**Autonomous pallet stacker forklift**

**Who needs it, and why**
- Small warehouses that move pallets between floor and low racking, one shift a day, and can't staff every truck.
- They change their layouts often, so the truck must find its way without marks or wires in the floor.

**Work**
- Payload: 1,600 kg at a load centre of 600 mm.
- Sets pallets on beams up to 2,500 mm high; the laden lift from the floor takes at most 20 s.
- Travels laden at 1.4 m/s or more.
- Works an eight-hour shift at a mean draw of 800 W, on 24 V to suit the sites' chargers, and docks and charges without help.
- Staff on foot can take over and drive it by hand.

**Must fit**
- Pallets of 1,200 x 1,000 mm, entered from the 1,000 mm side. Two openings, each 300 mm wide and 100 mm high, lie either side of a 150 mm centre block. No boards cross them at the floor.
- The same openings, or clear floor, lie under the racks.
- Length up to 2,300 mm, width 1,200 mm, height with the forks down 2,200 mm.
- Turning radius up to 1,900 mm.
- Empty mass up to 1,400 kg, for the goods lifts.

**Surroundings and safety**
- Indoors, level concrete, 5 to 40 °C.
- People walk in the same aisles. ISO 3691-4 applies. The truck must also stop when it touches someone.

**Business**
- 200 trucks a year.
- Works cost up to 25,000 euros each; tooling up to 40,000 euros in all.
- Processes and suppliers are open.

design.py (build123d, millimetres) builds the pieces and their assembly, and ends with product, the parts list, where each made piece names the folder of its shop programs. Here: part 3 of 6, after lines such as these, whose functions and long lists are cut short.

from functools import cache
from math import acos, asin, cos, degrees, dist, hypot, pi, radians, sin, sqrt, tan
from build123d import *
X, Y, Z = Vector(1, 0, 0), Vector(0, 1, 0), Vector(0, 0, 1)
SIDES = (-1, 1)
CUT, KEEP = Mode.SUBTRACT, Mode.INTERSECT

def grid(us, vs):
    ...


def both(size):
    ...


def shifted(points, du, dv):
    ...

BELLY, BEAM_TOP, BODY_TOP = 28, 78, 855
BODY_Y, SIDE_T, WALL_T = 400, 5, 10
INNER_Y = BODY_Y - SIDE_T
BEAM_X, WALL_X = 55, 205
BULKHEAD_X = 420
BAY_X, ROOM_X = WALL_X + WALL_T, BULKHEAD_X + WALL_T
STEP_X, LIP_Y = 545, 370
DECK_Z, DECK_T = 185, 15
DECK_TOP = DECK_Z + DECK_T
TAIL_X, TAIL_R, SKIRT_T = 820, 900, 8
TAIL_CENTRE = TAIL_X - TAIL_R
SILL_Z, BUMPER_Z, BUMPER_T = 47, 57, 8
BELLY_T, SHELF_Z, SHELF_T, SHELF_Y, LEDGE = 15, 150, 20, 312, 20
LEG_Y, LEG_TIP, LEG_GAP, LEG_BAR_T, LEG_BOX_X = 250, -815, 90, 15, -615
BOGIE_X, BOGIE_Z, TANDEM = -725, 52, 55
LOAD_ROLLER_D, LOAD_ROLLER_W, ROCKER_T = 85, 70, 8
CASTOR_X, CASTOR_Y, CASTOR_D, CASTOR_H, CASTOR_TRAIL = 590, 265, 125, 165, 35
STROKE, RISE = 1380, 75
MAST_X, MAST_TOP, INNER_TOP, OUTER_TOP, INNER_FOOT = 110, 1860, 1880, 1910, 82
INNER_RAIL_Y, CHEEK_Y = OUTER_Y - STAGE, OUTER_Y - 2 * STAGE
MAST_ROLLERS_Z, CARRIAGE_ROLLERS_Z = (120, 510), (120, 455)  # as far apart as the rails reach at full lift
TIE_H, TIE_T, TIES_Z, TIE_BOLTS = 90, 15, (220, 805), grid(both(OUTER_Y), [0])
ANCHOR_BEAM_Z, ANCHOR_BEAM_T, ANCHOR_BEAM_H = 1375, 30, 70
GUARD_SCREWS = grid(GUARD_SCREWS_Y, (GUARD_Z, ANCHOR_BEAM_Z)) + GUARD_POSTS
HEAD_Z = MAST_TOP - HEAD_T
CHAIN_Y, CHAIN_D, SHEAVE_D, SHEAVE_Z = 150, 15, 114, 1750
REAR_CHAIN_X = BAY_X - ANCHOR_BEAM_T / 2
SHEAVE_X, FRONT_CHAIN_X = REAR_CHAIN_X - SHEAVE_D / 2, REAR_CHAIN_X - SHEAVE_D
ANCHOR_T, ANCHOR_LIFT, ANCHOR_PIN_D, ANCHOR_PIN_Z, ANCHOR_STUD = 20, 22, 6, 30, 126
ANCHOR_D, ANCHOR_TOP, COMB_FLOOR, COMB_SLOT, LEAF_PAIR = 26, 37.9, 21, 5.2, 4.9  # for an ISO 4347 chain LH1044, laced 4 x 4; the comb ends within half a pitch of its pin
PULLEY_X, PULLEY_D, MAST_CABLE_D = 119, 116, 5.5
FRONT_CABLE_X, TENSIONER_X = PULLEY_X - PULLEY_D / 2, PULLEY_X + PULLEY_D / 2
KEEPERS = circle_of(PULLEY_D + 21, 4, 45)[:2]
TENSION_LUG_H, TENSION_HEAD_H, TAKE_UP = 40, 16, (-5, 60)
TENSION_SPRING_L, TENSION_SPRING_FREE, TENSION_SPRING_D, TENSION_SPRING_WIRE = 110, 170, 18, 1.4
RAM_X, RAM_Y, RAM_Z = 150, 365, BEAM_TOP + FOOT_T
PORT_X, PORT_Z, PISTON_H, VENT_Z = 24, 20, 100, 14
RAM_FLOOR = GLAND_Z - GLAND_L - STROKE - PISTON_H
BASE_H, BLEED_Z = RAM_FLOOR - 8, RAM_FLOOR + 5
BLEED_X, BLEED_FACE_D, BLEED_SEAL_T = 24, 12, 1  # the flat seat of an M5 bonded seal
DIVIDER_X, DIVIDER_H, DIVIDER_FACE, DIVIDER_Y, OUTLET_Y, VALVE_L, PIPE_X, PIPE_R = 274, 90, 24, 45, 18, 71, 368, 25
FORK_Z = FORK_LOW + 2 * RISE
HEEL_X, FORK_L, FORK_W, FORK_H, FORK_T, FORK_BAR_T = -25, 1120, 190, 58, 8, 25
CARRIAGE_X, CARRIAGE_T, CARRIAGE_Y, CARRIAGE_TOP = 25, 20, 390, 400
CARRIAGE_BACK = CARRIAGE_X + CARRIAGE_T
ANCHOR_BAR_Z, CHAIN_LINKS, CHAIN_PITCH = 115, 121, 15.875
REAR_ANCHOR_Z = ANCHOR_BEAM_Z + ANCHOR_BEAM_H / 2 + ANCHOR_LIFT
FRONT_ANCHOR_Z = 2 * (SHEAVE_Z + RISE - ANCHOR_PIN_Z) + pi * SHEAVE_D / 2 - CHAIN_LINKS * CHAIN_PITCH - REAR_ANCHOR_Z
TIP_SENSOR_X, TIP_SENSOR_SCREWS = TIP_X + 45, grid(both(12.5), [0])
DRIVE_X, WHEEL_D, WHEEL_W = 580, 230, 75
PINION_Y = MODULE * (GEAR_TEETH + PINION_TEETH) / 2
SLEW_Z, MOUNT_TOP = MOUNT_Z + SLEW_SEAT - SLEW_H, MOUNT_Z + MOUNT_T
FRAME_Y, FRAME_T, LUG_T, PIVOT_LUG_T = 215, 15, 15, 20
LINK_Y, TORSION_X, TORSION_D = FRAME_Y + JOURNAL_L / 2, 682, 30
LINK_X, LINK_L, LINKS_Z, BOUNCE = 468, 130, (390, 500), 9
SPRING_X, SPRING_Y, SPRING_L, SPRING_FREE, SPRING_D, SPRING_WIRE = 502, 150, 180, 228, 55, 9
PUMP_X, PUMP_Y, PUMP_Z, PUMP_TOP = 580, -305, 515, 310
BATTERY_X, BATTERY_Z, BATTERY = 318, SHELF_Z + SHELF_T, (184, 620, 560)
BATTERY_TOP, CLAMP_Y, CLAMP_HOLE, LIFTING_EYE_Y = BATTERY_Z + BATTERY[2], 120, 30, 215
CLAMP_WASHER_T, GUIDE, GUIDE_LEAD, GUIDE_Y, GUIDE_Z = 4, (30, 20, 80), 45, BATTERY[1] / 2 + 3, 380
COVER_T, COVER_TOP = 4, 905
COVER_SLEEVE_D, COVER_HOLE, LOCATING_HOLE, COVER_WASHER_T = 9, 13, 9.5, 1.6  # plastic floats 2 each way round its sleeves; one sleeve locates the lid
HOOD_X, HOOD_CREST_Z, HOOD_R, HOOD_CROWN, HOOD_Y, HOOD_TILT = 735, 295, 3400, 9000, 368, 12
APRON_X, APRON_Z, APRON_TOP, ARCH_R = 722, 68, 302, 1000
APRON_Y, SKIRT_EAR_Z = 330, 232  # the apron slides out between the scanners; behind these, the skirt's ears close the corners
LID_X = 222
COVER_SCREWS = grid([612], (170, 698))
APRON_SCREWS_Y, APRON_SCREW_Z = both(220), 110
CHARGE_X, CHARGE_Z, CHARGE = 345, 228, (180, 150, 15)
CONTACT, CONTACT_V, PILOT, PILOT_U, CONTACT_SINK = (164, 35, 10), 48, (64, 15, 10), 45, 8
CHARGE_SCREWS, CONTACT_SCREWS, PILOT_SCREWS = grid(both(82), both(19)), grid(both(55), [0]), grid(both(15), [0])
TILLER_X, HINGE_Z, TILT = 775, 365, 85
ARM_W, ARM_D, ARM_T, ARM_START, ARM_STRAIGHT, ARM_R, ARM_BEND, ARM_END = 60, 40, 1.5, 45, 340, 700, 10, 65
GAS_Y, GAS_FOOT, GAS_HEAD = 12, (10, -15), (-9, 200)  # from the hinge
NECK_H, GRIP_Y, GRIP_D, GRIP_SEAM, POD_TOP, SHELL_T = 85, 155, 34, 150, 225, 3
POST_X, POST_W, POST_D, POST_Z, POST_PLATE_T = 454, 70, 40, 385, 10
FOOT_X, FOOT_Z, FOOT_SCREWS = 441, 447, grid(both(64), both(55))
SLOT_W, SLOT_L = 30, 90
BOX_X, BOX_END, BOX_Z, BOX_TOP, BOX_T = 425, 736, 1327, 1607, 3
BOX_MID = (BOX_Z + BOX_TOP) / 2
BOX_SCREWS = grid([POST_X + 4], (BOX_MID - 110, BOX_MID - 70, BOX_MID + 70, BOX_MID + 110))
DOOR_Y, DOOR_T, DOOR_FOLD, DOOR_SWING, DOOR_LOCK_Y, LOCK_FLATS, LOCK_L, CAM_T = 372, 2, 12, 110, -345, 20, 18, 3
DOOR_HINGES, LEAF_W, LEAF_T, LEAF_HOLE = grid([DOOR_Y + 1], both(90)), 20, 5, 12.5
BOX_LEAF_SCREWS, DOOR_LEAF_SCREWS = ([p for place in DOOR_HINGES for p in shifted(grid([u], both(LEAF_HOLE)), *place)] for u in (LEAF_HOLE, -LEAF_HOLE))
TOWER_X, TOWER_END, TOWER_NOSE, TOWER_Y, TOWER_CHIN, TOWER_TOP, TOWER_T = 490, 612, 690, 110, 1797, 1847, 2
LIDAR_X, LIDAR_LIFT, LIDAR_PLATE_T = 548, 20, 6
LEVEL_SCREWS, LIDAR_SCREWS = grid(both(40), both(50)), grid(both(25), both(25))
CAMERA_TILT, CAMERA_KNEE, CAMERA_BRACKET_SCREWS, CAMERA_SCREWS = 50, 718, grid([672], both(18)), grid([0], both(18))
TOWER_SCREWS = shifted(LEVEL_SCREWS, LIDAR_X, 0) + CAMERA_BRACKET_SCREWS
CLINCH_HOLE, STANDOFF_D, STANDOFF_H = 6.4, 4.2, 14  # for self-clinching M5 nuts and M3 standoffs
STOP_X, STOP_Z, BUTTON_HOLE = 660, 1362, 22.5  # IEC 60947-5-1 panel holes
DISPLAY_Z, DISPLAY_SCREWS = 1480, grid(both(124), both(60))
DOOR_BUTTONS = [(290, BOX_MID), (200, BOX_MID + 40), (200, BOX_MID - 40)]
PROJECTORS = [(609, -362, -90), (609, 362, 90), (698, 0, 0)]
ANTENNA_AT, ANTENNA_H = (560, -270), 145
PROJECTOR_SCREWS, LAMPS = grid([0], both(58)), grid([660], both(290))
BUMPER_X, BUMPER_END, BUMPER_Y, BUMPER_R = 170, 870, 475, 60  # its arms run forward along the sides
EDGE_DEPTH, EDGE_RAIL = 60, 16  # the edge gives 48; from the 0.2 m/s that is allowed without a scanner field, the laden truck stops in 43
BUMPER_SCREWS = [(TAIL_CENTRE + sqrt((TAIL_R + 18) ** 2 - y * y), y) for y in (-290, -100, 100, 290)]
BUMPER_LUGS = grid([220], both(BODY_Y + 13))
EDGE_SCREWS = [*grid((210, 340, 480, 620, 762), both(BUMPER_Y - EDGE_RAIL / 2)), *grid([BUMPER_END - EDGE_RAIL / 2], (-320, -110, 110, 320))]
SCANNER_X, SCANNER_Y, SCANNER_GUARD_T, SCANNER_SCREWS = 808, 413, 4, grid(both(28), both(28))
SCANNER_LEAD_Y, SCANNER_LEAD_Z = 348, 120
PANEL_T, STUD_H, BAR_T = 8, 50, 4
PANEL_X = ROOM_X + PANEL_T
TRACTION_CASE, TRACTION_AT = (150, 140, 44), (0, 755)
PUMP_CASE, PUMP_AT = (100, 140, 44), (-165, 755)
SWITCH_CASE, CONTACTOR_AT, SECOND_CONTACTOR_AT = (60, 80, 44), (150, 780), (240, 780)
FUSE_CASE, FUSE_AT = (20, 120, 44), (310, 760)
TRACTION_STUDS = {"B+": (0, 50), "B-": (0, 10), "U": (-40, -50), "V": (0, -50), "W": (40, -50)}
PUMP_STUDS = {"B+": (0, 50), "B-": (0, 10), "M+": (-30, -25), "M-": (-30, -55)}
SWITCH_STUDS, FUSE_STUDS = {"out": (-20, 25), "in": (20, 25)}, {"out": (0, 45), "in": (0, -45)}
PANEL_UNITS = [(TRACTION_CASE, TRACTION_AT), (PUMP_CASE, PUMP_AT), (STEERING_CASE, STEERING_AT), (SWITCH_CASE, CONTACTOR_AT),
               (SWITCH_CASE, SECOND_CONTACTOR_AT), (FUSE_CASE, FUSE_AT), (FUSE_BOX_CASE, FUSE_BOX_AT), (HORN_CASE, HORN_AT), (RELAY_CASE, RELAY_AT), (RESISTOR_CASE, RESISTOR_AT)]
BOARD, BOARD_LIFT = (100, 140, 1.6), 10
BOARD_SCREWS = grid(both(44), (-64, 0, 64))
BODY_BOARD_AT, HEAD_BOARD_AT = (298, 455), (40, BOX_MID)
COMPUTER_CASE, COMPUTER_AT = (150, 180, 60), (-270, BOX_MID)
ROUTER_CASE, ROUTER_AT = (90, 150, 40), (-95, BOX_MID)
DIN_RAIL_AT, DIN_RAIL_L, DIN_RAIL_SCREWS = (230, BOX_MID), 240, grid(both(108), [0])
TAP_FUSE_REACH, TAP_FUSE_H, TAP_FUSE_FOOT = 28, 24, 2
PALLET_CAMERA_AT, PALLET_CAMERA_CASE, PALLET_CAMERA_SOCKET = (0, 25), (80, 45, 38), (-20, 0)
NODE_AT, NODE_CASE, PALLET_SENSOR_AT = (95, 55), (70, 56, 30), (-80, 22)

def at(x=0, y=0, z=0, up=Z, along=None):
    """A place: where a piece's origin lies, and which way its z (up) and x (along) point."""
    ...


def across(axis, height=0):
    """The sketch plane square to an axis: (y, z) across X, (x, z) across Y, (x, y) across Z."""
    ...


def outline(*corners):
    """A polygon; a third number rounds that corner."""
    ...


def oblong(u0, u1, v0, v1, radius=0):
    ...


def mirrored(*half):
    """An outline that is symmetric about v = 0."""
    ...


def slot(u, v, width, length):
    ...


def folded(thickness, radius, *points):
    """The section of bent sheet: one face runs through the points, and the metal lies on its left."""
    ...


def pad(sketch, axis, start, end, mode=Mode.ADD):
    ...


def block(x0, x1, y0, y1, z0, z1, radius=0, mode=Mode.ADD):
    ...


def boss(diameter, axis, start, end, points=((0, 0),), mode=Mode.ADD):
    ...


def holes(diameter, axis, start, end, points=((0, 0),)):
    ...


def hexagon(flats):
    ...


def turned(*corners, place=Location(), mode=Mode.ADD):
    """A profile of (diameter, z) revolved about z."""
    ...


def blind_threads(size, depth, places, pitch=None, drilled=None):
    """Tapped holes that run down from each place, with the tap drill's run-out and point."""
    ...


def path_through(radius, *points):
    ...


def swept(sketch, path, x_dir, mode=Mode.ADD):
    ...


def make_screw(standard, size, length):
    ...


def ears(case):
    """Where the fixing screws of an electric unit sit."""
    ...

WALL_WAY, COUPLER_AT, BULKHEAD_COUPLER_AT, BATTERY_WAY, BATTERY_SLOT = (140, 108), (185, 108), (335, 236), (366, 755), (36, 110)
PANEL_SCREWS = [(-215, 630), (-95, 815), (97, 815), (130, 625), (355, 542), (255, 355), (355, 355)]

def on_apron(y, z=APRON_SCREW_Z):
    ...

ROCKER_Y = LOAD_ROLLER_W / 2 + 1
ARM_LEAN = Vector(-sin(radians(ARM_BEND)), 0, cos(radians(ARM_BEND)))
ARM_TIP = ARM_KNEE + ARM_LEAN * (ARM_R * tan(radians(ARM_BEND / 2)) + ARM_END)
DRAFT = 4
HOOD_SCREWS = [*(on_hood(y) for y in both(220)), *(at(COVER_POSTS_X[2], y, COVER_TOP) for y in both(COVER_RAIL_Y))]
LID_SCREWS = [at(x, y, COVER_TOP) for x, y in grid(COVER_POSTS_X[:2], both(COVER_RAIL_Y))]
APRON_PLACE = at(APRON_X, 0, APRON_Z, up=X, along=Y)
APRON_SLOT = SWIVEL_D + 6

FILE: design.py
@cache
def apron_form(inset):
    """The apron as a full body, less inset on its face and top. Its rim lies on z = 0, and y runs up from its lower edge."""
    with BuildPart() as form:
        block(-APRON_Y - 20, APRON_Y + 20, -30, 300, -60, 120)
        with Locations(at(0, 0, TAIL_CENTRE - APRON_X, up=Y)):
            Cylinder(TAIL_R - inset, 800, mode=KEEP)
        with Locations(Pos(0, APRON_TOP - APRON_Z) * Rot(X=DRAFT + 2) * Pos(0, -ARCH_R)):
            Cylinder(ARCH_R - inset, 600, mode=KEEP)
        fillet(form.edges().sort_by_distance((0, 260, 120))[0], 28 - inset)
    return form.part


def make_apron():
    with BuildPart() as apron:
        add(apron_form(0))
        block(-APRON_Y, APRON_Y, 0, 300, 0, 120, mode=KEEP)
        add(apron_form(COVER_T), mode=CUT)
        pad(slot(0, 0, APRON_SLOT, 2 * (TILLER_X - APRON_X) + APRON_SLOT), Y, 180, 300, CUT)
        with Locations(*[APRON_PLACE.inverse() * on_apron(y) for y in APRON_SCREWS_Y]):
            Cylinder(COVER_HOLE / 2, 20, mode=CUT)
    return apron.part


LID_PLACE = at((LID_X + STEP_X) / 2, 0, BODY_TOP + 1)


@cache
def lid_form(inset):
    with BuildPart() as form:
        length, half = (STEP_X - LID_X) / 2 + 1 - inset, BODY_Y - 1 - inset
        extrude(Pos(Z=-10) * oblong(-length, length, -half, half, 31 - inset), amount=COVER_TOP - BODY_TOP + 9 - inset, taper=DRAFT + 2)
        fillet(form.edges().group_by(Axis.Z)[-1], 16 - inset)
    return form.part


def make_lid():
    with BuildPart() as lid:
        add(lid_form(0))
        split(bisect_by=Plane.XY)
        add(lid_form(COVER_T), mode=CUT)
        for k, screw in enumerate(LID_SCREWS):
            with Locations(LID_PLACE.inverse() * screw):
                Cylinder((COVER_HOLE if k else LOCATING_HOLE) / 2, 20, mode=CUT)
    return lid.part


def make_side_cover():
    with BuildPart() as cover:
        with BuildSketch(Plane.XZ) as face:
            with Locations((HOOD_X - 1900, HOOD_CREST_Z)):
                Circle(1900)
            add(oblong(STEP_X + 30, TAIL_X, BELLY + 2, BODY_TOP), mode=KEEP)
            fillet(face.vertices().group_by(Axis.Y)[-1].sort_by(Axis.X)[-1], 40)
        extrude(amount=1.5, both=True)
        holes(6.6, Y, -2, 2, COVER_SCREWS)
    return cover.part


def make_charging_block():
    with BuildPart() as insulator:
        length, width, height = CHARGE
        block(-length / 2, length / 2, -width / 2, width / 2, 0, height, 6)
        for (l, w, _), centres, screws, size in ((CONTACT, grid([0], both(CONTACT_V)), CONTACT_SCREWS, 14.5), (PILOT, grid(both(PILOT_U), [0]), PILOT_SCREWS, 4.5)):
            for u, v in centres:
                block(u - l / 2 - 0.3, u + l / 2 + 0.3, v - w / 2 - 0.3, v + w / 2 + 0.3, height - CONTACT_SINK, height, 4.3, CUT)
                holes(size, Z, 0, height, shifted(screws, u, v))
        holes(5.5, Z, 0, height, CHARGE_SCREWS)
        holes(10, Z, height - CONTACT_SINK, height, CHARGE_SCREWS)
    return insulator.part


def contact_bar(sizes, thread, screws):
    with BuildPart() as bar:
        length, width, height = sizes
        block(-length / 2, length / 2, -width / 2, width / 2, 0, height, 4)
        holes(thread, Z, 0, height, screws)
    return bar.part


def make_charging_contact():
    return contact_bar(CONTACT, 8, CONTACT_SCREWS)


def make_pilot_contact():
    return contact_bar(PILOT, 4, PILOT_SCREWS)


# ---------------------------------------------------------------- bumper and scanners


def make_bumper_plate():
    with BuildPart() as plate:
        pad(Pos(-TAIL_X, 0) * mirrored((BUMPER_X - 45, BUMPER_Y - 45, 10), (BUMPER_X, BUMPER_Y, BUMPER_R), (BUMPER_END, BUMPER_Y, BUMPER_R)), Z, 0, BUMPER_T)
        with BuildSketch():
            with Locations((-TAIL_R, 0)):
                Circle(TAIL_R + 2)
            Rectangle(2 * TAIL_R, 2 * (LIP_Y + 10), mode=KEEP)
        extrude(amount=BUMPER_T, mode=CUT)
        block(-TAIL_R, STEP_X + 35 - TAIL_X, -BODY_Y - 2, BODY_Y + 2, 0, BUMPER_T, mode=CUT)  # the arms pass the side plates
        holes(9, Z, 0, BUMPER_T, shifted(BUMPER_SCREWS + BUMPER_LUGS, -TAIL_X, 0))
        scanner_screws = [tuple((place * Pos(u, v)).position)[:2] for place in SCANNERS for u, v in SCANNER_SCREWS]
        holes(5.5, Z, 0, BUMPER_T, shifted(EDGE_SCREWS + scanner_screws, -TAIL_X, 0))
    return plate.part


SCANNERS = [at(SCANNER_X, SCANNER_Y * side, BUMPER_Z + BUMPER_T, along=(1, side, 0)) for side in SIDES]


def make_safety_edge():
    """A deep rubber nose in front of the plate's rim, on a rail under the plate."""
    with BuildPart() as edge:
        half = shifted([(BUMPER_X - 35, BUMPER_Y - 35), (BUMPER_X, BUMPER_Y), (BUMPER_END, BUMPER_Y)], -TAIL_X, 0)
        section = outline((-30, -EDGE_RAIL), (0, -EDGE_RAIL), (0, 0.5), (BUMPER_T + 2, 0.5), (BUMPER_T + 2, EDGE_DEPTH, 16), (-30, EDGE_DEPTH, 16))
        swept(section, path_through(BUMPER_R, *[(x, -y) for x, y in half], *reversed(half)), Z)
        holes(5, Z, -10, 0, shifted(EDGE_SCREWS, -TAIL_X, 0))
    return edge.part


def make_scanner_guard():
    """Foot, back and roof round a scanner, which looks along +x."""
    with BuildPart() as guard:
        pad(folded(SCANNER_GUARD_T, 4, (52, 172), (-58, 172), (-58, 0), (52, 0)), Y, -53, 53)
        pad(mirrored((-60, 53), (52, 53, 40)), Z, 0, 172, KEEP)
        holes(5.5, Z, 0, SCANNER_GUARD_T, SCANNER_SCREWS)
        holes(24, X, -60, -50, [(0, SCANNER_LEAD_Z - BUMPER_Z - BUMPER_T)])
    return guard.part


def make_scanner_display():
    with BuildPart() as display:
        pad(oblong(-17, 17, 45, 90, 3), X, 53, 54.5)
    return display.part


def make_scanner():
    with BuildPart() as body:
        pad(mirrored((-50, 51, 6), (54, 51, 30)), Z, 0, 108)
        chamfer(body.edges().group_by(Axis.Z)[-1], 4)
        add(make_scanner_display(), mode=CUT)
        holes(5, Z, 0, 12, SCANNER_SCREWS)
    return body.part


def make_scanner_window():
    with BuildPart() as window:
        turned((0, 108), (78, 108), (96, 150), (96, 160, 4), (0, 160))
    return window.part


# ---------------------------------------------------------------- posts, control box and sensor tower

POST_L = BOX_TOP - 3 - POST_Z


def make_post():
    """Origin at the lower end, on the face toward the truck."""
    with BuildPart() as post:
        block(-POST_W / 2, POST_W / 2, 0, POST_D, 0, POST_L, 6)
        block(3 - POST_W / 2, POST_W / 2 - 3, 3, POST_D - 3, 0, POST_L, 3, CUT)
        for z in (FOOT_Z, BOX_MID):
            pad(slot(0, z - POST_Z, SLOT_W, SLOT_L), Y, 0, 3, CUT)
    return post.part


def make_post_plug():
    with BuildPart() as plug:
        block(-POST_W / 2, POST_W / 2, -POST_D / 2, POST_D / 2, 0, 3, 6)
        block(3 - POST_W / 2, POST_W / 2 - 3, 3 - POST_D / 2, POST_D / 2 - 3, -12, 0, 3)
    return plug.part


def make_post_foot():
    with BuildPart() as foot:
        half = POST_PLATE_T / 2
        pad(oblong(-82, 82, -75, 75, 22), Y, -half, half)
        holes(11, Y, -half, half, FOOT_SCREWS)
        pad(slot(POST_X - FOOT_X, 0, SLOT_W, SLOT_L), Y, -half, half, CUT)
    return foot.part


def make_post_flange():
    with BuildPart() as flange:
        half = POST_PLATE_T / 2
        pad(oblong(-28, 28, -130, 130, 4), Y, -half, half)
        holes(8, Y, -half, half, shifted(BOX_SCREWS, -POST_X, -BOX_MID))
        pad(slot(0, 0, SLOT_W, SLOT_L), Y, -half, half, CUT)
    return flange.part


BOX_L, BOX_HALF = BOX_END - BOX_X, (BOX_TOP - BOX_Z) / 2 - BOX_T
BOX_UNIT_SCREWS = shifted(ears(COMPUTER_CASE), *COMPUTER_AT) + shifted(ears(ROUTER_CASE), *ROUTER_AT)
BOX_STUDS = BOX_UNIT_SCREWS + shifted(DIN_RAIL_SCREWS, *DIN_RAIL_AT)


def make_box_wall():
    """Front, ends and the lips for the door; origin at the middle of the front face."""
    with BuildPart() as wall:
        lip = BODY_Y - 34
        pad(folded(BOX_T, 3, (BOX_L, lip), (BOX_L, BODY_Y), (0, BODY_Y), (0, -BODY_Y), (BOX_L, -BODY_Y), (BOX_L, -lip)), Z, -BOX_HALF, BOX_HALF)
        holes(9, Y, -BODY_Y, BODY_Y, shifted(BOX_SCREWS, -BOX_X, -BOX_MID))
        pad(slot(POST_X - BOX_X, 0, SLOT_W, SLOT_L), Y, -BODY_Y, BODY_Y, CUT)
        holes(BUTTON_HOLE, Y, -BODY_Y, BODY_Y, [(STOP_X - BOX_X, STOP_Z - BOX_MID)])
        holes(CLINCH_HOLE, X, BOX_L - BOX_T, BOX_L, BOX_LEAF_SCREWS)
        holes(5, X, 0, BOX_T, shifted(BOX_STUDS, 0, -BOX_MID))
        holes(STANDOFF_D, X, 0, BOX_T, shifted(BOARD_SCREWS, HEAD_BOARD_AT[0], 0))
    return wall.part


@cache
def make_box_floor():
    with BuildPart() as floor:
        block(0, BOX_L, -BODY_Y, BODY_Y, 0, BOX_T, 6)
    return floor.part


PROJECTOR_PLACES = [Pos(x, y, BOX_TOP) * Rot(Z=turn) for x, y, turn in PROJECTORS]


def make_box_roof():
    with BuildPart() as roof:
        add(make_box_floor())
        on_roof = lambda points: [tuple((Pos(-BOX_X, 0) * place * Pos(u, v)).position)[:2] for place in PROJECTOR_PLACES for u, v in points]
        holes(CLINCH_HOLE, Z, 0, BOX_T, on_roof(PROJECTOR_SCREWS))
        holes(14, Z, 0, BOX_T, on_roof([(0, 0)]))
        holes(BUTTON_HOLE, Z, 0, BOX_T, shifted([*LAMPS, ANTENNA_AT], -BOX_X, 0))
        block(TOWER_X + 15 - BOX_X, TOWER_END - 15 - BOX_X, 15 - TOWER_Y, TOWER_Y - 15, 0, BOX_T, 15, CUT)
    return roof.part


def lock_section(play):
    """A quarter-turn lock's barrel, whose flats keep it from turning in the door."""
    with BuildSketch() as sketch:
        Circle((22 + play) / 2)
        Rectangle(LOCK_FLATS + play, 30, mode=KEEP)
    return sketch.sketch


def make_box_door():
    """Its folds reach over roof and floor, and keep it stiff while it stands open."""
    with BuildPart() as door:
        half = (BOX_TOP - BOX_Z) / 2 + DOOR_T + 0.5
        pad(folded(DOOR_T, DOOR_T, (-half, -DOOR_FOLD), (-half, 0), (half, 0), (half, -DOOR_FOLD)), X, -DOOR_Y, DOOR_Y)
        block(-116, 116, DISPLAY_Z - BOX_MID - 66, DISPLAY_Z - BOX_MID + 66, 0, DOOR_T, 3, CUT)
        holes(4.5, Z, 0, DOOR_T, shifted(DISPLAY_SCREWS, 0, DISPLAY_Z - BOX_MID))
        holes(CLINCH_HOLE, Z, 0, DOOR_T, DOOR_LEAF_SCREWS)
        holes(BUTTON_HOLE, Z, 0, DOOR_T, shifted(DOOR_BUTTONS, 0, -BOX_MID))
        pad(Pos(DOOR_LOCK_Y, 0) * lock_section(0.3), Z, 0, DOOR_T, CUT)
    return door.part


def make_box_leaf():
    """The fixed half of a friction hinge; its heel stops the open door. Origin on the pin, which lies along y."""
    with BuildPart() as leaf:
        heel = [tuple(Vector(corner).rotate(Axis.Z, -DOOR_SWING))[:2] for corner in ((5 - LEAF_W, 0), (5 - LEAF_W, -LEAF_T), (-3, -LEAF_T))]
        block(0, LEAF_W, -LEAF_W, LEAF_W, -LEAF_T - DOOR_T, 0, 3)
        holes(9.4, Y, -LEAF_W, LEAF_W)
        boss(9.4, Y, -7, 7)
        pad(outline((0, 0), (LEAF_W - 5, 0), *heel), Y, -7, 7)
        boss(4, Y, -LEAF_W, LEAF_W)
        holes(5.5, Z, -LEAF_T - DOOR_T, 0, grid([LEAF_HOLE], both(LEAF_HOLE)))
    return leaf.part


def make_door_leaf():
    with BuildPart() as leaf:
        block(-LEAF_W, -1, -LEAF_W, LEAF_W, -LEAF_T, 0, 3)
        boss(9, Y, -LEAF_W, LEAF_W)
        block(3.5 - LEAF_W, LEAF_T, -7.1, 7.1, -LEAF_T, LEAF_T, mode=CUT)
        holes(4.05, Y, -LEAF_W, LEAF_W)
        holes(5.5, Z, -LEAF_T, 0, grid([-LEAF_HOLE], both(LEAF_HOLE)))
    return leaf.part


def make_door_lock():
    """Origin on the door's outer face."""
    with BuildPart() as housing:
        pad(lock_section(0), Z, -LOCK_L, 0)
        turned((0, 0), (28, 0), (28, 3), (25, 5), (0, 5))
        turned((0, -LOCK_L), (12.1, -LOCK_L), (12.1, -4), (16, -4), (16, 5), (0, 5), mode=CUT)
    return housing.part


def make_lock_insert():
    """A square for the key at one end, and one for the cam at the other."""
    with BuildPart() as insert:
        block(-4, 4, -4, 4, 0.4 - LOCK_L - CAM_T, 4.5)
        turned((0, -LOCK_L - 0.1), (12, -LOCK_L - 0.1), (12, -4), (15.8, -4), (15.8, -2), (0, -2))
        holes(5, Z, -LOCK_L - CAM_T, -10)
    return insert.part


def make_lock_cam():
    """Cranked so that it bears behind the box's lip; its flanks are ramps. Origin as the lock's."""
    with BuildPart() as cam:
        seat, lip = -LOCK_L - 0.1, -DOOR_T - BOX_T
        pad(folded(CAM_T, 2, (36, lip), (18, lip), (18, seat), (-9, seat)), Y, -9, 9)
        pad(outline((-9, -30), (9, -30), (9, lip - 1.5), (3, lip), (-3, lip), (-9, lip - 1.5)), X, -9, 36, KEEP)
        block(-4.05, 4.05, -4.05, 4.05, seat - CAM_T, seat, mode=CUT)
    return cam.part


TOWER_H, TOWER_L, TOWER_REACH, TOWER_NECK = TOWER_TOP - BOX_T - BOX_TOP, TOWER_END - TOWER_X, TOWER_NOSE - TOWER_X, TOWER_CHIN - BOX_TOP
LIDAR_LEAD_Z, CAMERA_LEAD_Z = 1790, 1745


def make_tower_side():
    with BuildPart() as side:
        top = TOWER_H + BOX_T
        pad(outline((0, 0), (TOWER_L, 0), (TOWER_L, TOWER_NECK, 2), (TOWER_REACH, TOWER_NECK, 4), (TOWER_REACH, top), (0, top, 6)), Y, -TOWER_T / 2, TOWER_T / 2)
    return side.part


def make_tower_back():
    with BuildPart() as back:
        pad(folded(TOWER_T, 2, (TOWER_L, 0), (TOWER_L, TOWER_NECK), (TOWER_REACH, TOWER_NECK), (TOWER_REACH, TOWER_H)), Y, TOWER_T - TOWER_Y, TOWER_Y - TOWER_T)
        holes(20, X, TOWER_L - TOWER_T, TOWER_L, [(0, CAMERA_LEAD_Z - BOX_TOP)])
    return back.part


def make_tower_roof():
    """Roof and front in one."""
    with BuildPart() as roof:
        top = TOWER_H + BOX_T
        pad(folded(BOX_T, 3, (TOWER_REACH, top), (0, top), (0, 0)), Y, TOWER_T - TOWER_Y, TOWER_Y - TOWER_T)
        holes(20, X, 0, BOX_T, [(0, LIDAR_LEAD_Z - BOX_TOP)])
        holes(CLINCH_HOLE, Z, TOWER_H, top, shifted(TOWER_SCREWS, -TOWER_X, 0))
    return roof.part


def make_lidar_plate():
    with BuildPart() as plate:
        block(-50, 50, -60, 60, 0, LIDAR_PLATE_T, 10)
        holes(5.5, Z, 0, LIDAR_PLATE_T, LEVEL_SCREWS + LIDAR_SCREWS)
    return plate.part


def make_lidar():
    with BuildPart() as lidar:
        turned((0, 0), (84, 0), (84, 40, 6), (56, 46), (56, 56), (0, 56))
        boss(14, X, -50, -38, [(0, 18)])
        holes(5, Z, 0, 10, LIDAR_SCREWS)
    return lidar.part


def make_lidar_window():
    with BuildPart() as window:
        turned((0, 56), (52, 56), (46, 88), (52, 88), (52, 99, 4), (0, 99))
    return window.part


CAMERA_WAY = Vector(cos(radians(CAMERA_TILT)), 0, -sin(radians(CAMERA_TILT)))
CAMERA_SEAT = at(*(CAMERA_WAY * 48), up=CAMERA_WAY.cross(Y), along=CAMERA_WAY)


def make_camera_bracket():
    """Origin under its knee."""
    with BuildPart() as bracket:
        end = CAMERA_WAY * 70
        pad(folded(3, 3, (-58, 0), (0, 0), (end.X, end.Z)), Y, -30, 30)
        holes(5.5, Z, 0, 3, shifted(CAMERA_BRACKET_SCREWS, -CAMERA_KNEE, 0))
        with Locations(*[CAMERA_SEAT * Pos(u, v) for u, v in CAMERA_SCREWS]):
            Cylinder(2.75, 10, mode=CUT)
    return bracket.part


def make_depth_camera():
    with BuildPart() as camera:
        pad(oblong(-40, 40, -42, 0, 6), X, -30, 32)
        boss(22, X, 32, 35, grid(both(18), [-21]))
        holes(5, Z, -8, 0, CAMERA_SCREWS)
    return camera.part


PROJECTOR_HEAD = Pos(8, 0, 58) * Rot(Y=35)


def make_projector():
    """A line lamp in its swivel yoke; it shines along +x and down."""
    with BuildPart() as lamp:
        block(-16, 16, -66, 66, 0, 3, 5)
        for y in (-46, 42):
            pad(outline((-14, 3), (14, 3), (20, 68, 8), (-4, 68, 8)), Y, y, y + 4)
        extrude(PROJECTOR_HEAD * across(X, -26) * oblong(-43, 43, -22, 22, 8), amount=52)
        holes(5.5, Z, 0, 3, PROJECTOR_SCREWS)
        holes(14, Z, 0, 3)
    return lamp.part


def make_projector_lens():
    with BuildPart() as lens:
        pad(oblong(-36, 36, -15, 15, 8), X, 26, 30)
    return lens.part


@cache
def make_panel_body(collar, height):
    """The body of a 22 mm panel device: collar outside, threaded barrel and contacts inside."""
    with BuildPart() as body:
        turned((0, -38), (20, -38), (20, -16), (22, -16), (22, 0), (collar, 0), (collar, height), (0, height))
    return body.part


def make_antenna():
    with BuildPart() as antenna:
        add(make_panel_body(30, 8))
        turned((0, 8), (16, 8), (14, 45), (10, 50), (9, ANTENNA_H, 3), (0, ANTENNA_H))
    return antenna.part


def make_stop_mushroom():
    with BuildPart() as knob:
        turned((0, 3), (24, 3), (24, 18), (40, 18), (40, 30, 8), (0, 30))
    return knob.part


def make_lamp_dome():
    with BuildPart() as dome:
        turned((0, 50), (45, 50), (45, 95, 18), (0, 95))
    return dome.part


def make_display():
    with BuildPart() as display:
        block(-132, 132, -76, 76, 0, 9, 8)
        block(-115, 115, -65, 65, -32, 0, 3)
        block(-113.5, 113.5, -61.5, 61.5, 8, 9, mode=CUT)
        holes(4, Z, 0, 7, DISPLAY_SCREWS)
    return display.part


def make_screen():
    with BuildPart() as screen:
        block(-112, 112, -60, 60, 8, 9)
    return screen.part


# ---------------------------------------------------------------- electrics

EAR_T, SOCKET_H = 4, 6
TRACTION_SOCKETS = {"bus in": (55, -20), "bus out": (-55, -20), "encoder": (55, 20), "brake": (25, -20)}
PUMP_SOCKETS = {"bus in": (32, -20), "bus out": (-32, 30), "valve": (20, -52)}
STEERING_SOCKETS = {"supply": (-30, 30), "motor": (-30, 0), "encoder": (-30, -30), "bus in": (30, -25), "bus out": (30, 25)}
CONTACTOR_SOCKETS, HORN_SOCKETS = {"coil": (14, -25), "auxiliary": (-14, -25)}, {"coil": (0, 0)}
FUSE_BOX_SOCKETS = {"feed": (-22, 0), "steering": (22, -14), "control": (22, 14), "precharge": (0, 18)}

RELAY_SOCKETS = {"plug": (0, 0)}
COMPUTER_SOCKETS = {"supply": (50, -65), "CAN": (50, -30), "LAN": (50, 20), "display": (0, 60)}
ROUTER_SOCKETS = {"supply": (20, -55), "computer": (-20, 20), "lidar": (20, 55), "camera": (-20, 55), "pallet": (20, -20), "antenna": (-20, -20)}
CONVERTER_SOCKETS = {"in": (0, -42), "board": (0, -14), "computer": (0, 14), "router": (0, 42), "remote": (15, 28)}
SAFETY_SOCKETS = {"bus": (-36, 42), "stop 2": (0, 42), "door": (36, 42), "stop 1": (-36, 14), "second contactor": (0, 14), "contactor": (36, 14),
                  "tiller": (-36, -14), "speed": (0, -14), "angle": (36, -14), "edge": (-36, -42), "scanner 1": (0, -42), "scanner 2": (36, -42)}
NODE_SOCKETS = {"mast": (0, 14), "camera": (-24, 14), "pallet": (24, 14), "tip 1": (24, -14), "tip 2": (-24, -14)}


def make_unit(case, sockets={}, studs={}, fins=0):
    """An electric unit on its foot, with its sockets and M8 terminals on top."""
    length, width, height = case
    with BuildPart() as unit:
        block(-length / 2 - 14, length / 2 + 14, -width / 2, width / 2, 0, EAR_T, 3)
        block(-length / 2, length / 2, -width / 2, width / 2, EAR_T, height, 5)
        holes(5.5, Z, 0, EAR_T, ears(case))
        if sockets:
            boss(16, Z, height, height + SOCKET_H, sockets.values())
        if studs:
            boss(18, Z, height, STUD_H, studs.values())
            holes(8, Z, STUD_H - 18, STUD_H, studs.values())
        for k in range(fins):
            block(8 + 8 * k - length / 2, 12 + 8 * k - length / 2, -width / 2, width / 2, height - 12, height, mode=CUT)
    return unit.part


def make_pallet_camera():
    """Its socket reaches back through the carriage plate."""
    with BuildPart() as camera:
        add(make_unit(PALLET_CAMERA_CASE))
        boss(20, Z, 0, PALLET_CAMERA_CASE[2] + 3, grid(both(18), [0]))
        boss(16, Z, -CARRIAGE_T, 0, [PALLET_CAMERA_SOCKET])
    return camera.part


def make_tap_fuse():
    """Its foot goes under a busbar's bolt; the wire is bolted on top of the fuse."""
    with BuildPart() as fuse:
        block(-10, TAP_FUSE_REACH, -10, 10, 0, TAP_FUSE_FOOT, 3)
        block(TAP_FUSE_REACH - 12, TAP_FUSE_REACH + 12, -12, 12, 0, TAP_FUSE_H, 3)
        holes(8.5, Z, 0, TAP_FUSE_FOOT)
        holes(8, Z, TAP_FUSE_H - 18, TAP_FUSE_H, [(TAP_FUSE_REACH, 0)])
    return fuse.part


def make_wall_coupler():
    with BuildPart() as coupler:
        boss(16, Z, -WALL_T - 2, 12)
        pad(hexagon(20), Z, 0, 4)
    return coupler.part


def make_wire_eye():
    with BuildPart() as eye:
        turned((0, -12), (5, -12), (5, 0), (10, 0), (10, 8), (3, 14), (0, 14))
    return eye.part


def make_din_rail():
    """EN 60715 top-hat rail, 35 x 7.5."""
    with BuildPart() as rail:
        pad(folded(1, 0.5, (-17.5, 6.5), (-13.5, 6.5), (-13.5, 0), (13.5, 0), (13.5, 6.5), (17.5, 6.5)), X, -DIN_RAIL_L / 2, DIN_RAIL_L / 2)
        holes(5.5, Z, 0, 1, DIN_RAIL_SCREWS)
    return rail.part


def make_rail_unit(case, sockets):
    """A unit whose foot clips round the rail's lips."""
    length, width, height = case
    with BuildPart() as unit:
        block(-length / 2, length / 2, -width / 2, width / 2, 4, height, 3)
        pad(outline((-16.5, 4), (16.5, 4), (16.5, 6.5), (17.5, 6.5), (17.5, 7.5), (-17.5, 7.5), (-17.5, 6.5), (-16.5, 6.5)), X, -length, length, CUT)
        boss(16, Z, height, height + SOCKET_H, sockets.values())
    return unit.part


def make_controller_plate():
    """Origin on the bulkhead, under the middle of the traction controller."""
    with BuildPart() as plate:
        here = lambda points: shifted(points, 0, -TRACTION_AT[1])
        corners = [(-232, 615), (-110, 615), (-110, 682), (110, 682), (110, 615), (232, 615), (232, 545), (242, 530), (242, 335), (368, 335), (368, 685), (344, 685), (344, 830), (-232, 830)]
        pad(outline(*[(u, v, 6) for u, v in here(corners)]), Z, 0, PANEL_T)
        holes(6.6, Z, 0, PANEL_T, here(PANEL_SCREWS))
        holes(5, Z, 0, PANEL_T, here([p for case, place in PANEL_UNITS for p in shifted(ears(case), *place)]))
        holes(3, Z, 0, PANEL_T, here(shifted(BOARD_SCREWS, *BODY_BOARD_AT)))
    return plate.part


def busbar(*stations):
    with BuildPart() as bar:
        block(min(stations) - 12, max(stations) + 12, -11, 11, 0, BAR_T, 4)
        holes(9, Z, 0, BAR_T, grid(stations, [0]))
    return bar.part


def make_plus_busbar():
    return busbar(PUMP_AT[0], 0, CONTACTOR_AT[0] + SWITCH_STUDS["out"][0])


def make_minus_busbar():
    return busbar(PUMP_AT[0], 0)


def make_link_busbar():
    return busbar(0, FUSE_AT[0] - SECOND_CONTACTOR_AT[0] - SWITCH_STUDS["in"][0])


def make_io_board():
    with BuildPart() as board:
        width, length, thickness = BOARD
        block(-width / 2, width / 2, -length / 2, length / 2, 0, thickness)
        holes(3.2, Z, 0, thickness, BOARD_SCREWS)
    return board.part


def make_board_spacer():
    with BuildPart() as spacer:
        pad(hexagon(5.5), Z, 0, BOARD_LIFT)
        boss(3, Z, -5, 0)
        holes(3, Z, 3, BOARD_LIFT)
    return spacer.part


BATTERY_STUDS = {"C+": (-34, -270), "C-": (6, -270)}
BATTERY_SOCKETS = {"CAN": (-24, -200), "pilot": (-74, -230)}


def make_battery():
    """Origin on its underside. On top: the main socket, the charging terminals, the sockets of its management, and two eyes over its centre of gravity."""
    with BuildPart() as battery:
        length, width, height = BATTERY
        block(-length / 2, length / 2, -width / 2, width / 2, 0, height, 6)
        block(-64, -4, 60, 140, height, height + 34, 3)
        for y in both(LIFTING_EYE_Y):
            pad(outline((y - 22, height), (y + 22, height), (y + 22, height + 44, 20), (y - 22, height + 44, 20)), X, -4, 4)
            holes(25, X, -4, 4, [(y, height + 22)])
        for u, v in BATTERY_SOCKETS.values():
            block(u - 12, u + 12, v, v + 24, height, height + 60, 3)
        boss(18, Z, height, height + 10, BATTERY_STUDS.values())
        holes(8, Z, height - 8, height + 10, BATTERY_STUDS.values())
        holes(8, Z, height - 14, height, grid([BULKHEAD_X - CLAMP_HOLE - BATTERY_X], both(CLAMP_Y)))
    return battery.part


def make_battery_clamp():
    with BuildPart() as clamp:
        pad(outline((0, 0), (50, 0), (50, 5), (5, 5), (5, 50), (0, 50)), Y, -25, 25)
        holes(10.5, Z, 0, 5, [(CLAMP_HOLE, 0)])
        holes(10.5, X, 0, 5, [(0, CLAMP_HOLE)])
    return clamp.part


def make_battery_guide():
    """Leads the battery in from above, and stops it sideways. Origin at the foot of the face toward the battery."""
    with BuildPart() as guide:
        reach, width, height = GUIDE
        pad(outline((0, 0), (width, 0), (width, height), (0, height - width * tan(radians(GUIDE_LEAD)))), X, -reach / 2, reach / 2)
    return guide.part


def make_tie_mount():
    with BuildPart() as mount:
        block(-14, 14, -14, 14, 0, 1.5, 3)
        block(-5, 5, -4, 4, 1.5, TIE_MOUNT_H)
        block(-3, 3, -4, 4, 1.5, 3.5, mode=CUT)
    return mount.part


def make_grommet(hole, length, bore):
    with BuildPart() as grommet:
        turned((bore, -length), (hole + 0.3, -length), (hole + 0.3, 0), (hole + 6, 0), (hole + 6, 2), (bore, 2))
    return grommet.part


def make_slot_grommet(width, length, depth):
    with BuildPart() as grommet:
        pad(slot(0, 0, width + 0.3, length + 0.3), Z, -depth, 0)
        pad(slot(0, 0, width + 6, length + 6), Z, 0, 2)
        pad(slot(0, 0, width - 3, length - 3), Z, -depth, 2, CUT)
    return grommet.part


def make_cable_gland():
    with BuildPart() as gland:
        turned((0, -8), (12, -8), (12, 8), (15, 8), (15, 20, 4), (0, 20))
        pad(hexagon(15), Z, 0, 4)
        holes(MAST_CABLE_D, Z, -8, 20)
    return gland.part


def make_pulley_lug():
    """Origin on the pulley's axis. Two screws reach over the rim, and keep the cable in the groove."""
    with BuildPart() as lug:
        top, half = HEAD_Z - SHEAVE_Z, PULLEY_D / 2
        pad(outline((-half, top), (-half, 36, 10), (-18, -18, 14), (18, -18, 14), (half, 36, 10), (half, top)), Y, 0, LUG_T)
        holes(10, Y, 0, LUG_T)
        holes(6, Y, 0, LUG_T, KEEPERS)
    return lug.part


def make_cable_pulley():
    with BuildPart() as pulley:
        half = [(PULLEY_D - 5, 2), (PULLEY_D + 12, 5), (PULLEY_D + 12, 7.8), (12.05, 7.8)]
        turned(*[(d, -z) for d, z in reversed(half)], *half)
    return pulley.part


def make_tensioner_lug():
    with BuildPart() as lug:
        block(-12, WALL_X - TIE_T - TENSIONER_X, -15, 15, 0, TENSION_LUG_H)
        holes(12.2, Z, 0, TENSION_LUG_H)
    return lug.part


TENSION_CLIP_Z = TENSION_SPRING_L + TENSION_LUG_H - TAKE_UP[0]


def make_tensioner_tube():
    """The cable runs down its bore into a gland. It rises against its spring as the chains wear, by 3 % of their length. Origin on the spring's seat; DIN 471 groove."""
    with BuildPart() as tube:
        foot, stop, clip = -TENSION_HEAD_H, TENSION_SPRING_L - TAKE_UP[1], TENSION_CLIP_Z
        turned((8, foot), (20, foot), (20, 0), (14.6, 0), (14.6, stop), (12, stop), (12, clip), (11.5, clip), (11.5, clip + 1.1), (12, clip + 1.1), (12, clip + 4.5), (11, clip + 5), (8, clip + 5))
        blind_threads(12, 10, [at(z=foot, up=-Z)], pitch=1.5)
    return tube.part


def make_tensioner_spring():
    with BuildPart() as spring:
        boss(TENSION_SPRING_D, Z, 0, TENSION_SPRING_L)
        holes(TENSION_SPRING_D - 2 * TENSION_SPRING_WIRE, Z, 0, TENSION_SPRING_L)
    return spring.part


# Tie mounts: the piece that each is bonded to, and its place, with x along the cables
TIE_MOUNT_H, BOX_INSIDE_Y, BOX_FLOOR_Z, BOX_CEILING_Z = 5, BODY_Y - BOX_T, BOX_Z + BOX_T, BOX_TOP - BOX_T
TIE_MOUNTS = {
    "battery": ("Far side plate-1", at(360, INNER_Y, 760, -Y)),
    "charge low": ("Near side plate-1", at(300, -INNER_Y, 400, Y, Z)),
    "charge high": ("Near side plate-1", at(300, -INNER_Y, 640, Y, Z)),
    "deck": ("Deck-1", at(600, 280, DECK_TOP)),
    "under deck": ("Deck-1", at(760, 100, DECK_Z, -Z, Y)),
    "deck far": ("Deck-1", at(590, 350, DECK_TOP)),
    "deck near": ("Deck-1", at(590, -236, DECK_TOP)),
    "deck edge": ("Deck-1", at(590, -196, DECK_TOP)),
    "deck tiller": ("Deck-1", at(525, 295, DECK_TOP, along=(2, -1, 0))),
    "tank": ("Deck-1", at(480, -240, DECK_TOP, along=(1, 1, 0))),
    "bay": ("Far side plate-1", at(345, INNER_Y, 220, -Y, Z)),
    "belly": ("Belly plate-1", at(310, 230, BELLY + BELLY_T, Z, Y)),
    "belly rear": ("Belly plate-1", at(375, 250, BELLY + BELLY_T, Z, Y)),
    "tie low": ("Mast tie-1", at(WALL_X - TIE_T, COUPLER_AT[0], TIES_Z[0], -X, Z)),
    "wall": ("Front wall-1", at(WALL_X, COUPLER_AT[0], 420, -X, Z)),
    "loop": ("Front wall-1", at(WALL_X, 130, 540, -X, Y)),
    "carriage": ("Carriage plate-1", at(CARRIAGE_BACK, -45, FORK_Z + 85, X, Y)),
    "lip": ("Far side plate-1", at(600, LIP_Y, 500, -Y, Z)),
    **{f"lip {name}": ("Far side plate-1", at(x, LIP_Y, z, -Y, Z)) for name, x, z in (("power", 587, 410), ("signal", 622, 410), ("low", 600, 320))},
    "contactors": ("Controller plate-1", at(PANEL_X, 105, 712, X, Z)),
    "pump": ("Controller plate-1", at(PANEL_X, -160, 655, X, Y)),
    "near side": ("Near side plate-1", at(POST_X, -INNER_Y, 340, Y, Z)),
    "far side": ("Far side plate-1", at(POST_X, INNER_Y, 340, -Y, Z)),
    "near end": ("Box wall-1", at(540, -BOX_INSIDE_Y, 1550, Y)),
    "far end": ("Box wall-1", at(540, BOX_INSIDE_Y, 1550, -Y)),
    "floor near": ("Box floor-1", at(650, -140, BOX_FLOOR_Z, Z, Y)),
    "floor far": ("Box floor-1", at(650, 140, BOX_FLOOR_Z, Z, Y)),
    **{f"spine {k + 1}": ("Box floor-1", at(570, y, BOX_FLOOR_Z, Z, Y)) for k, y in enumerate((130, 40, -160))},
    "roof far": ("Box roof-1", at(620, 180, BOX_CEILING_Z, -Z, Y)),
    **{f"roof {name}": ("Box roof-1", at(660, y, BOX_CEILING_Z, -Z, Y)) for name, y in (("left", -210), ("right", 210))},
    "roof middle": ("Box roof-1", at(635, 20, BOX_CEILING_Z, -Z)),
    **{f"lintel {k + 1}": ("Box roof-1", at(712, y, BOX_CEILING_Z, -Z, Y)) for k, y in enumerate((-110, 90, 240))},
    **{f"door {k + 1}": ("Box door-1", at(BOX_END, y, BOX_Z + 33, -X, Y)) for k, y in enumerate((270, 130, -10))},
    "door buttons": ("Box door-1", at(BOX_END, 160, BOX_Z + 85, -X, Z)),
}

# Cutting list: the free lengths of each harness, stretch by stretch
CUT_LENGTHS = {
    "Battery lead": [235, 420, 565], "Phase U": [300], "Phase V": [370], "Phase W": [430], "Pump M+": [160], "Pump M-": [260], "Precharge loom": [55, 120, 100, 345],
    "Charging lead": [195, 310, 175, 215, 241, 190, 195, 270], "Fuse box feed": [255, 245, 460], "Steering supply": [135], "Steering motor": [290],
    "Steering encoder": [255], "Brake and valve loom": [255, 155, 180, 230, 315, 180, 380], "Traction encoder lead": [190], "Horn lead": [100], "Bus to steering": [205],
    "Bus to traction": [515], "Bus to pump": [130], "Bus to battery": [365], "Pressure hose": [840], "Tiller loom": [335, 305, 320, 95, 520, 75, 420, 420, 600, 75, 75],
    "Belly loom": [375, 380, 270, 370, 145], "Mast cable": [110, 210, 155, 230, 2780, 155], "Pallet camera patch": [115], "Near fork loom": [1355, 85, 175, 140],
    "Far fork lead": [1275], "Near scanner lead": [325], "Far scanner lead": [325], "Edge lead": [470], "Mast link": [175, 240], "Body loom": [425, 505, 300, 420, 545, 490, 80, 90],
    "Near post loom": [76, 100, 240, 1330, 405, 281, 260, 230], "Far post loom": [195, 200, 120, 80, 90, 285, 1330, 260, 275, 245, 270, 220, 310, 285, 280, 305, 390],
    "Box loom": [175, 210, 245, 215, 270, 305, 270, 91, 201, 200, 235, 275, 200, 135, 175, 240], "Near lamp loom": [410, 435, 230, 130],
    "Far lamp loom": [355, 395, 230, 130], "Rear lamp lead": [255, 130], "Door loom": [330, 290, 320, 205, 155, 380, 150, 145, 145, 175, 245, 170, 140],
    "Computer patch": [180], "Lidar patch": [495], "Camera patch": [400], "Antenna lead": [260],
}


# ---------------------------------------------------------------- assembly

PLACED, BODIES, FASTENERS = {}, {"chassis": []}, {}
LOCKED = {"Bogie set screw", "Castor bolt", "Mast foot bolt", "Mast heel bolt", "Mast tie bolt", "Rod screw", "Strap screw", "Pump bolt", "Drive bolt", "Keeper screw", "Slewing screw",
          "Gearbox screw", "Motor screw", "Brake screw", "Encoder screw", "Reducer screw", "Servo screw", "Pinion screw", "Swivel screw", "Angle encoder screw", "Zone sensor screw",
          "Bumper screw", "Scanner screw", "Post screw", "Box screw", "Levelling screw", "Lidar screw", "Sensor screw", "Carriage unit screw", "Cowl screw", "Clamp bolt", "Hinge screw", "Cam screw"}


def fit(name, piece, places, body="chassis"):
    """Copies of a piece at its places, on one body or shared out evenly over several."""
    places = [places] if isinstance(places, Location) else places
    bodies = [body] if isinstance(body, str) else body
    for k, place in enumerate(places):
        PLACED[f"{name}-{k + 1}"] = (place, piece)
        BODIES.setdefault(bodies[k * len(bodies) // len(places)], []).append(f"{name}-{k + 1}")
    return [place * piece for place in places]


def body_of(copy):
    return next(body for body, held in BODIES.items() if copy in held)


def screws(name, standard, size, length, places, body="chassis"):
    FASTENERS[name] = {"bought": f"{standard} {'' if standard == 'TAPPING' else 'M'}{size}x{length}{' 10.9' * (size >= 12)}{' thread lock' * (name in LOCKED)}"}
    return fit(name, make_screw(standard, size, length), places, body)


def on(places, points=((0, 0),), height=0, up=Z):
    """A pattern of points on each of the places, at a height along its z."""
    places = [places] if isinstance(places, Location) else places
    return [place * at(u, v, height, up) for place in places for u, v in points]


def flanks(x, y, z):
    """Two places that look outward, on the near and the far side."""
    return [at(x, y * side, z, up=Y * side) for side in SIDES]


def pair(x, y, z):
    return [at(x, y * side, z) for side in SIDES]


def facing(x, y, z):
    """Two places, the near one turned half round."""
    return [at(x, y * side, z, along=X * side) for side in SIDES]


def numbered(name, count):
    return [f"{name} {k + 1}" for k in range(count)]


if __name__ == "__main__":
    BOGIES, LOAD_WHEELS, CASTORS, CASTOR_WHEELS = numbered("bogie", 2), numbered("load wheel", 4), numbered("castor", 2), numbered("castor wheel", 2)
    GUIDE_ROLLERS, SHEAVES, LINKS = numbered("mast roller", 4) + numbered("carriage roller", 4), numbered("sheave", 2), numbered("link", 2) + ["swing arm"] * 2
    STAGES, STOP_BODIES = ["inner mast", "carriage"], ["chassis", "chassis", "door"]

    legs = both(LEG_Y)
    axles = [at(BOGIE_X + dx, y, LOAD_ROLLER_D / 2, up=Y) for y in legs for dx in both(TANDEM)]
    rockers = [at(BOGIE_X, y + dy, BOGIE_Z) for y in legs for dy in both(ROCKER_Y + ROCKER_T / 2)]
    roller_bearings = [axle * at(z=(LOAD_ROLLER_W / 2 - 14) * side, up=Z * side) for axle in axles for side in SIDES]
    castors, castor_axles = pair(CASTOR_X, CASTOR_Y, CASTOR_H), [at(CASTOR_X + CASTOR_TRAIL, y, CASTOR_D / 2, up=Y) for y in both(CASTOR_Y)]
    stubs = [place for y, rise, rollers in ((INNER_RAIL_Y, RISE, MAST_ROLLERS_Z), (CHEEK_Y, 2 * RISE, CARRIAGE_ROLLERS_Z)) for z in rollers for place in flanks(MAST_X, y, z + rise)]
    sheaves, rams = flanks(SHEAVE_X, CHAIN_Y, SHEAVE_Z + RISE), pair(RAM_X, RAM_Y, RAM_Z)
    pistons, bleed_ports = on(rams, height=RAM_FLOOR + RISE), [ram * at(-BLEED_X, 0, BLEED_Z, up=-X) for ram in rams]
    anchors = pair(REAR_CHAIN_X, CHAIN_Y, REAR_ANCHOR_Z) + pair(FRONT_CHAIN_X, CHAIN_Y, FRONT_ANCHOR_Z)
    anchor_seats = [seat * Rot(Z=90) for seat in pair(REAR_CHAIN_X, CHAIN_Y, ANCHOR_BEAM_Z + ANCHOR_BEAM_H / 2) + pair(FRONT_CHAIN_X, CHAIN_Y, FORK_Z + ANCHOR_BAR_Z + ANCHOR_T)]
    anchor_nuts = on(anchor_seats[:2], height=-ANCHOR_BEAM_H, up=-Z) + on(anchor_seats[2:], height=-ANCHOR_T, up=-Z)
    guard_holes, apron_holes = on(at(BAY_X + COVER_T, up=X), GUARD_SCREWS), [on_apron(y) for y in APRON_SCREWS_Y]
    plastic_holes = apron_holes + HOOD_SCREWS + LID_SCREWS + guard_holes
    pulley, tensioner = at(PULLEY_X, 0, SHEAVE_Z + RISE), at(TENSIONER_X, 0, TIES_Z[1] - TENSION_LUG_H / 2 - TENSION_SPRING_L)
    chain_ends, chain_pins = ["chassis", "carriage"], [p * at(0, -ANCHOR_D / 2, ANCHOR_PIN_Z, up=Y) for p in anchors]
    divider, port_z = at(DIVIDER_X, 0, BELLY + BELLY_T), RAM_Z + PORT_Z
    pump, battery = at(PUMP_X, PUMP_Y, PUMP_Z), at(BATTERY_X, 0, BATTERY_Z)
    clamp_holes = pair(BULKHEAD_X - CLAMP_HOLE, CLAMP_Y, BATTERY_TOP + 5) + [at(BULKHEAD_X - 5, y, BATTERY_TOP + CLAMP_HOLE, up=-X) for y in both(CLAMP_Y)]
    motor, reducer, hub = at(DRIVE_X, 0, MOUNT_TOP), at(DRIVE_X, PINION_Y, MOUNT_TOP), at(DRIVE_X, 0, WHEEL_D / 2, up=Y)
    pivots = [place for x in (LINK_X, LINK_X + LINK_L) for z in LINKS_Z for place in flanks(x, FRAME_Y, z)]
    links = [place for z in LINKS_Z for place in pair(LINK_X, LINK_Y, z)]
    springs = pair(SPRING_X, SPRING_Y, MOUNT_TOP)
    swivel, hinge = at(TILLER_X, 0, DECK_TOP), at(TILLER_X, 0, HINGE_Z)
    gas_way = Vector(GAS_HEAD[0] - GAS_FOOT[0], 0, GAS_HEAD[1] - GAS_FOOT[1]).normalized()
    gas_spring, head = hinge * at(GAS_FOOT[0], GAS_Y, GAS_FOOT[1], up=gas_way), hinge * at(*ARM_TIP, up=ARM_LEAN)
    halves = [head, head * Rot(Z=180)]
    shell_screws = lambda seat, points: [half * at(seat + SHELL_T, y, z, up=X) for half in halves for y, z in points]
    gas_stud, gas_pin = hinge * at(GAS_FOOT[0], GAS_Y + 4.3, GAS_FOOT[1], up=-Y), hinge * at(GAS_HEAD[0], -ARM_W / 2, GAS_HEAD[1], up=Y)
    charger = at(CHARGE_X, -BODY_Y, CHARGE_Z, up=-Y)
    contacts, pilots = (on(charger, points) for points in (grid([0], both(CONTACT_V)), grid(both(PILOT_U), [0])))
    door, lidar = at(BOX_END, 0, BOX_MID, up=X), at(LIDAR_X, 0, TOWER_TOP + LIDAR_LIFT)
    display, knee = at(BOX_END + DOOR_T, 0, DISPLAY_Z, up=X), at(CAMERA_KNEE, 0, TOWER_TOP)
    door_buttons = [at(BOX_END + DOOR_T, y, z, up=X) for y, z in DOOR_BUTTONS]
    door_hinges, door_lock = on(door, DOOR_HINGES, DOOR_T + LEAF_T), door * at(DOOR_LOCK_Y, 0, DOOR_T)
    stop_buttons, lamps = flanks(STOP_X, BODY_Y, STOP_Z) + door_buttons[:1], on(at(z=BOX_TOP), LAMPS)
    antenna, cover_holes = at(*ANTENNA_AT, BOX_TOP), [place for x, z in COVER_SCREWS for place in flanks(x, LIP_Y + SIDE_T + 3, z)]
    sheet_holes = on(PROJECTOR_PLACES, PROJECTOR_SCREWS) + on(at(z=TOWER_TOP), TOWER_SCREWS)
    tip_sensors = pair(TIP_SENSOR_X, LEG_Y, FORK_Z - FORK_T)
    on_carriage = lambda x, place, up, along: at(x, place[0], FORK_Z + place[1], up, along)
    pallet_camera, node = on_carriage(CARRIAGE_X, PALLET_CAMERA_AT, -X, Y), on_carriage(CARRIAGE_BACK, NODE_AT, X, Z)
    on_panel = lambda place: at(PANEL_X, *place, up=X)
    in_box = lambda place: at(BOX_X + BOX_T, *place, up=X)
    boards = [at(PANEL_X + BOARD_LIFT, *BODY_BOARD_AT, up=X), at(BOX_X + STANDOFF_H, *HEAD_BOARD_AT, up=X)]
    terminal = lambda place, point, height=0: on(on_panel(place), [point], STUD_H + height)[0]
    tap_fuses = [terminal(place, SWITCH_STUDS[name], BAR_T) * Rot(Z=90) for place, name in ((SECOND_CONTACTOR_AT, "in"), (CONTACTOR_AT, "out"))]
    barred = [terminal(place, studs[name], BAR_T) for place, studs, names in ((TRACTION_AT, TRACTION_STUDS, ("B+", "B-")), (PUMP_AT, PUMP_STUDS, ("B+", "B-")),
              (CONTACTOR_AT, SWITCH_STUDS, ["in"]), (SECOND_CONTACTOR_AT, SWITCH_STUDS, ["out"]), (FUSE_AT, FUSE_STUDS, ["out"])) for name in names]
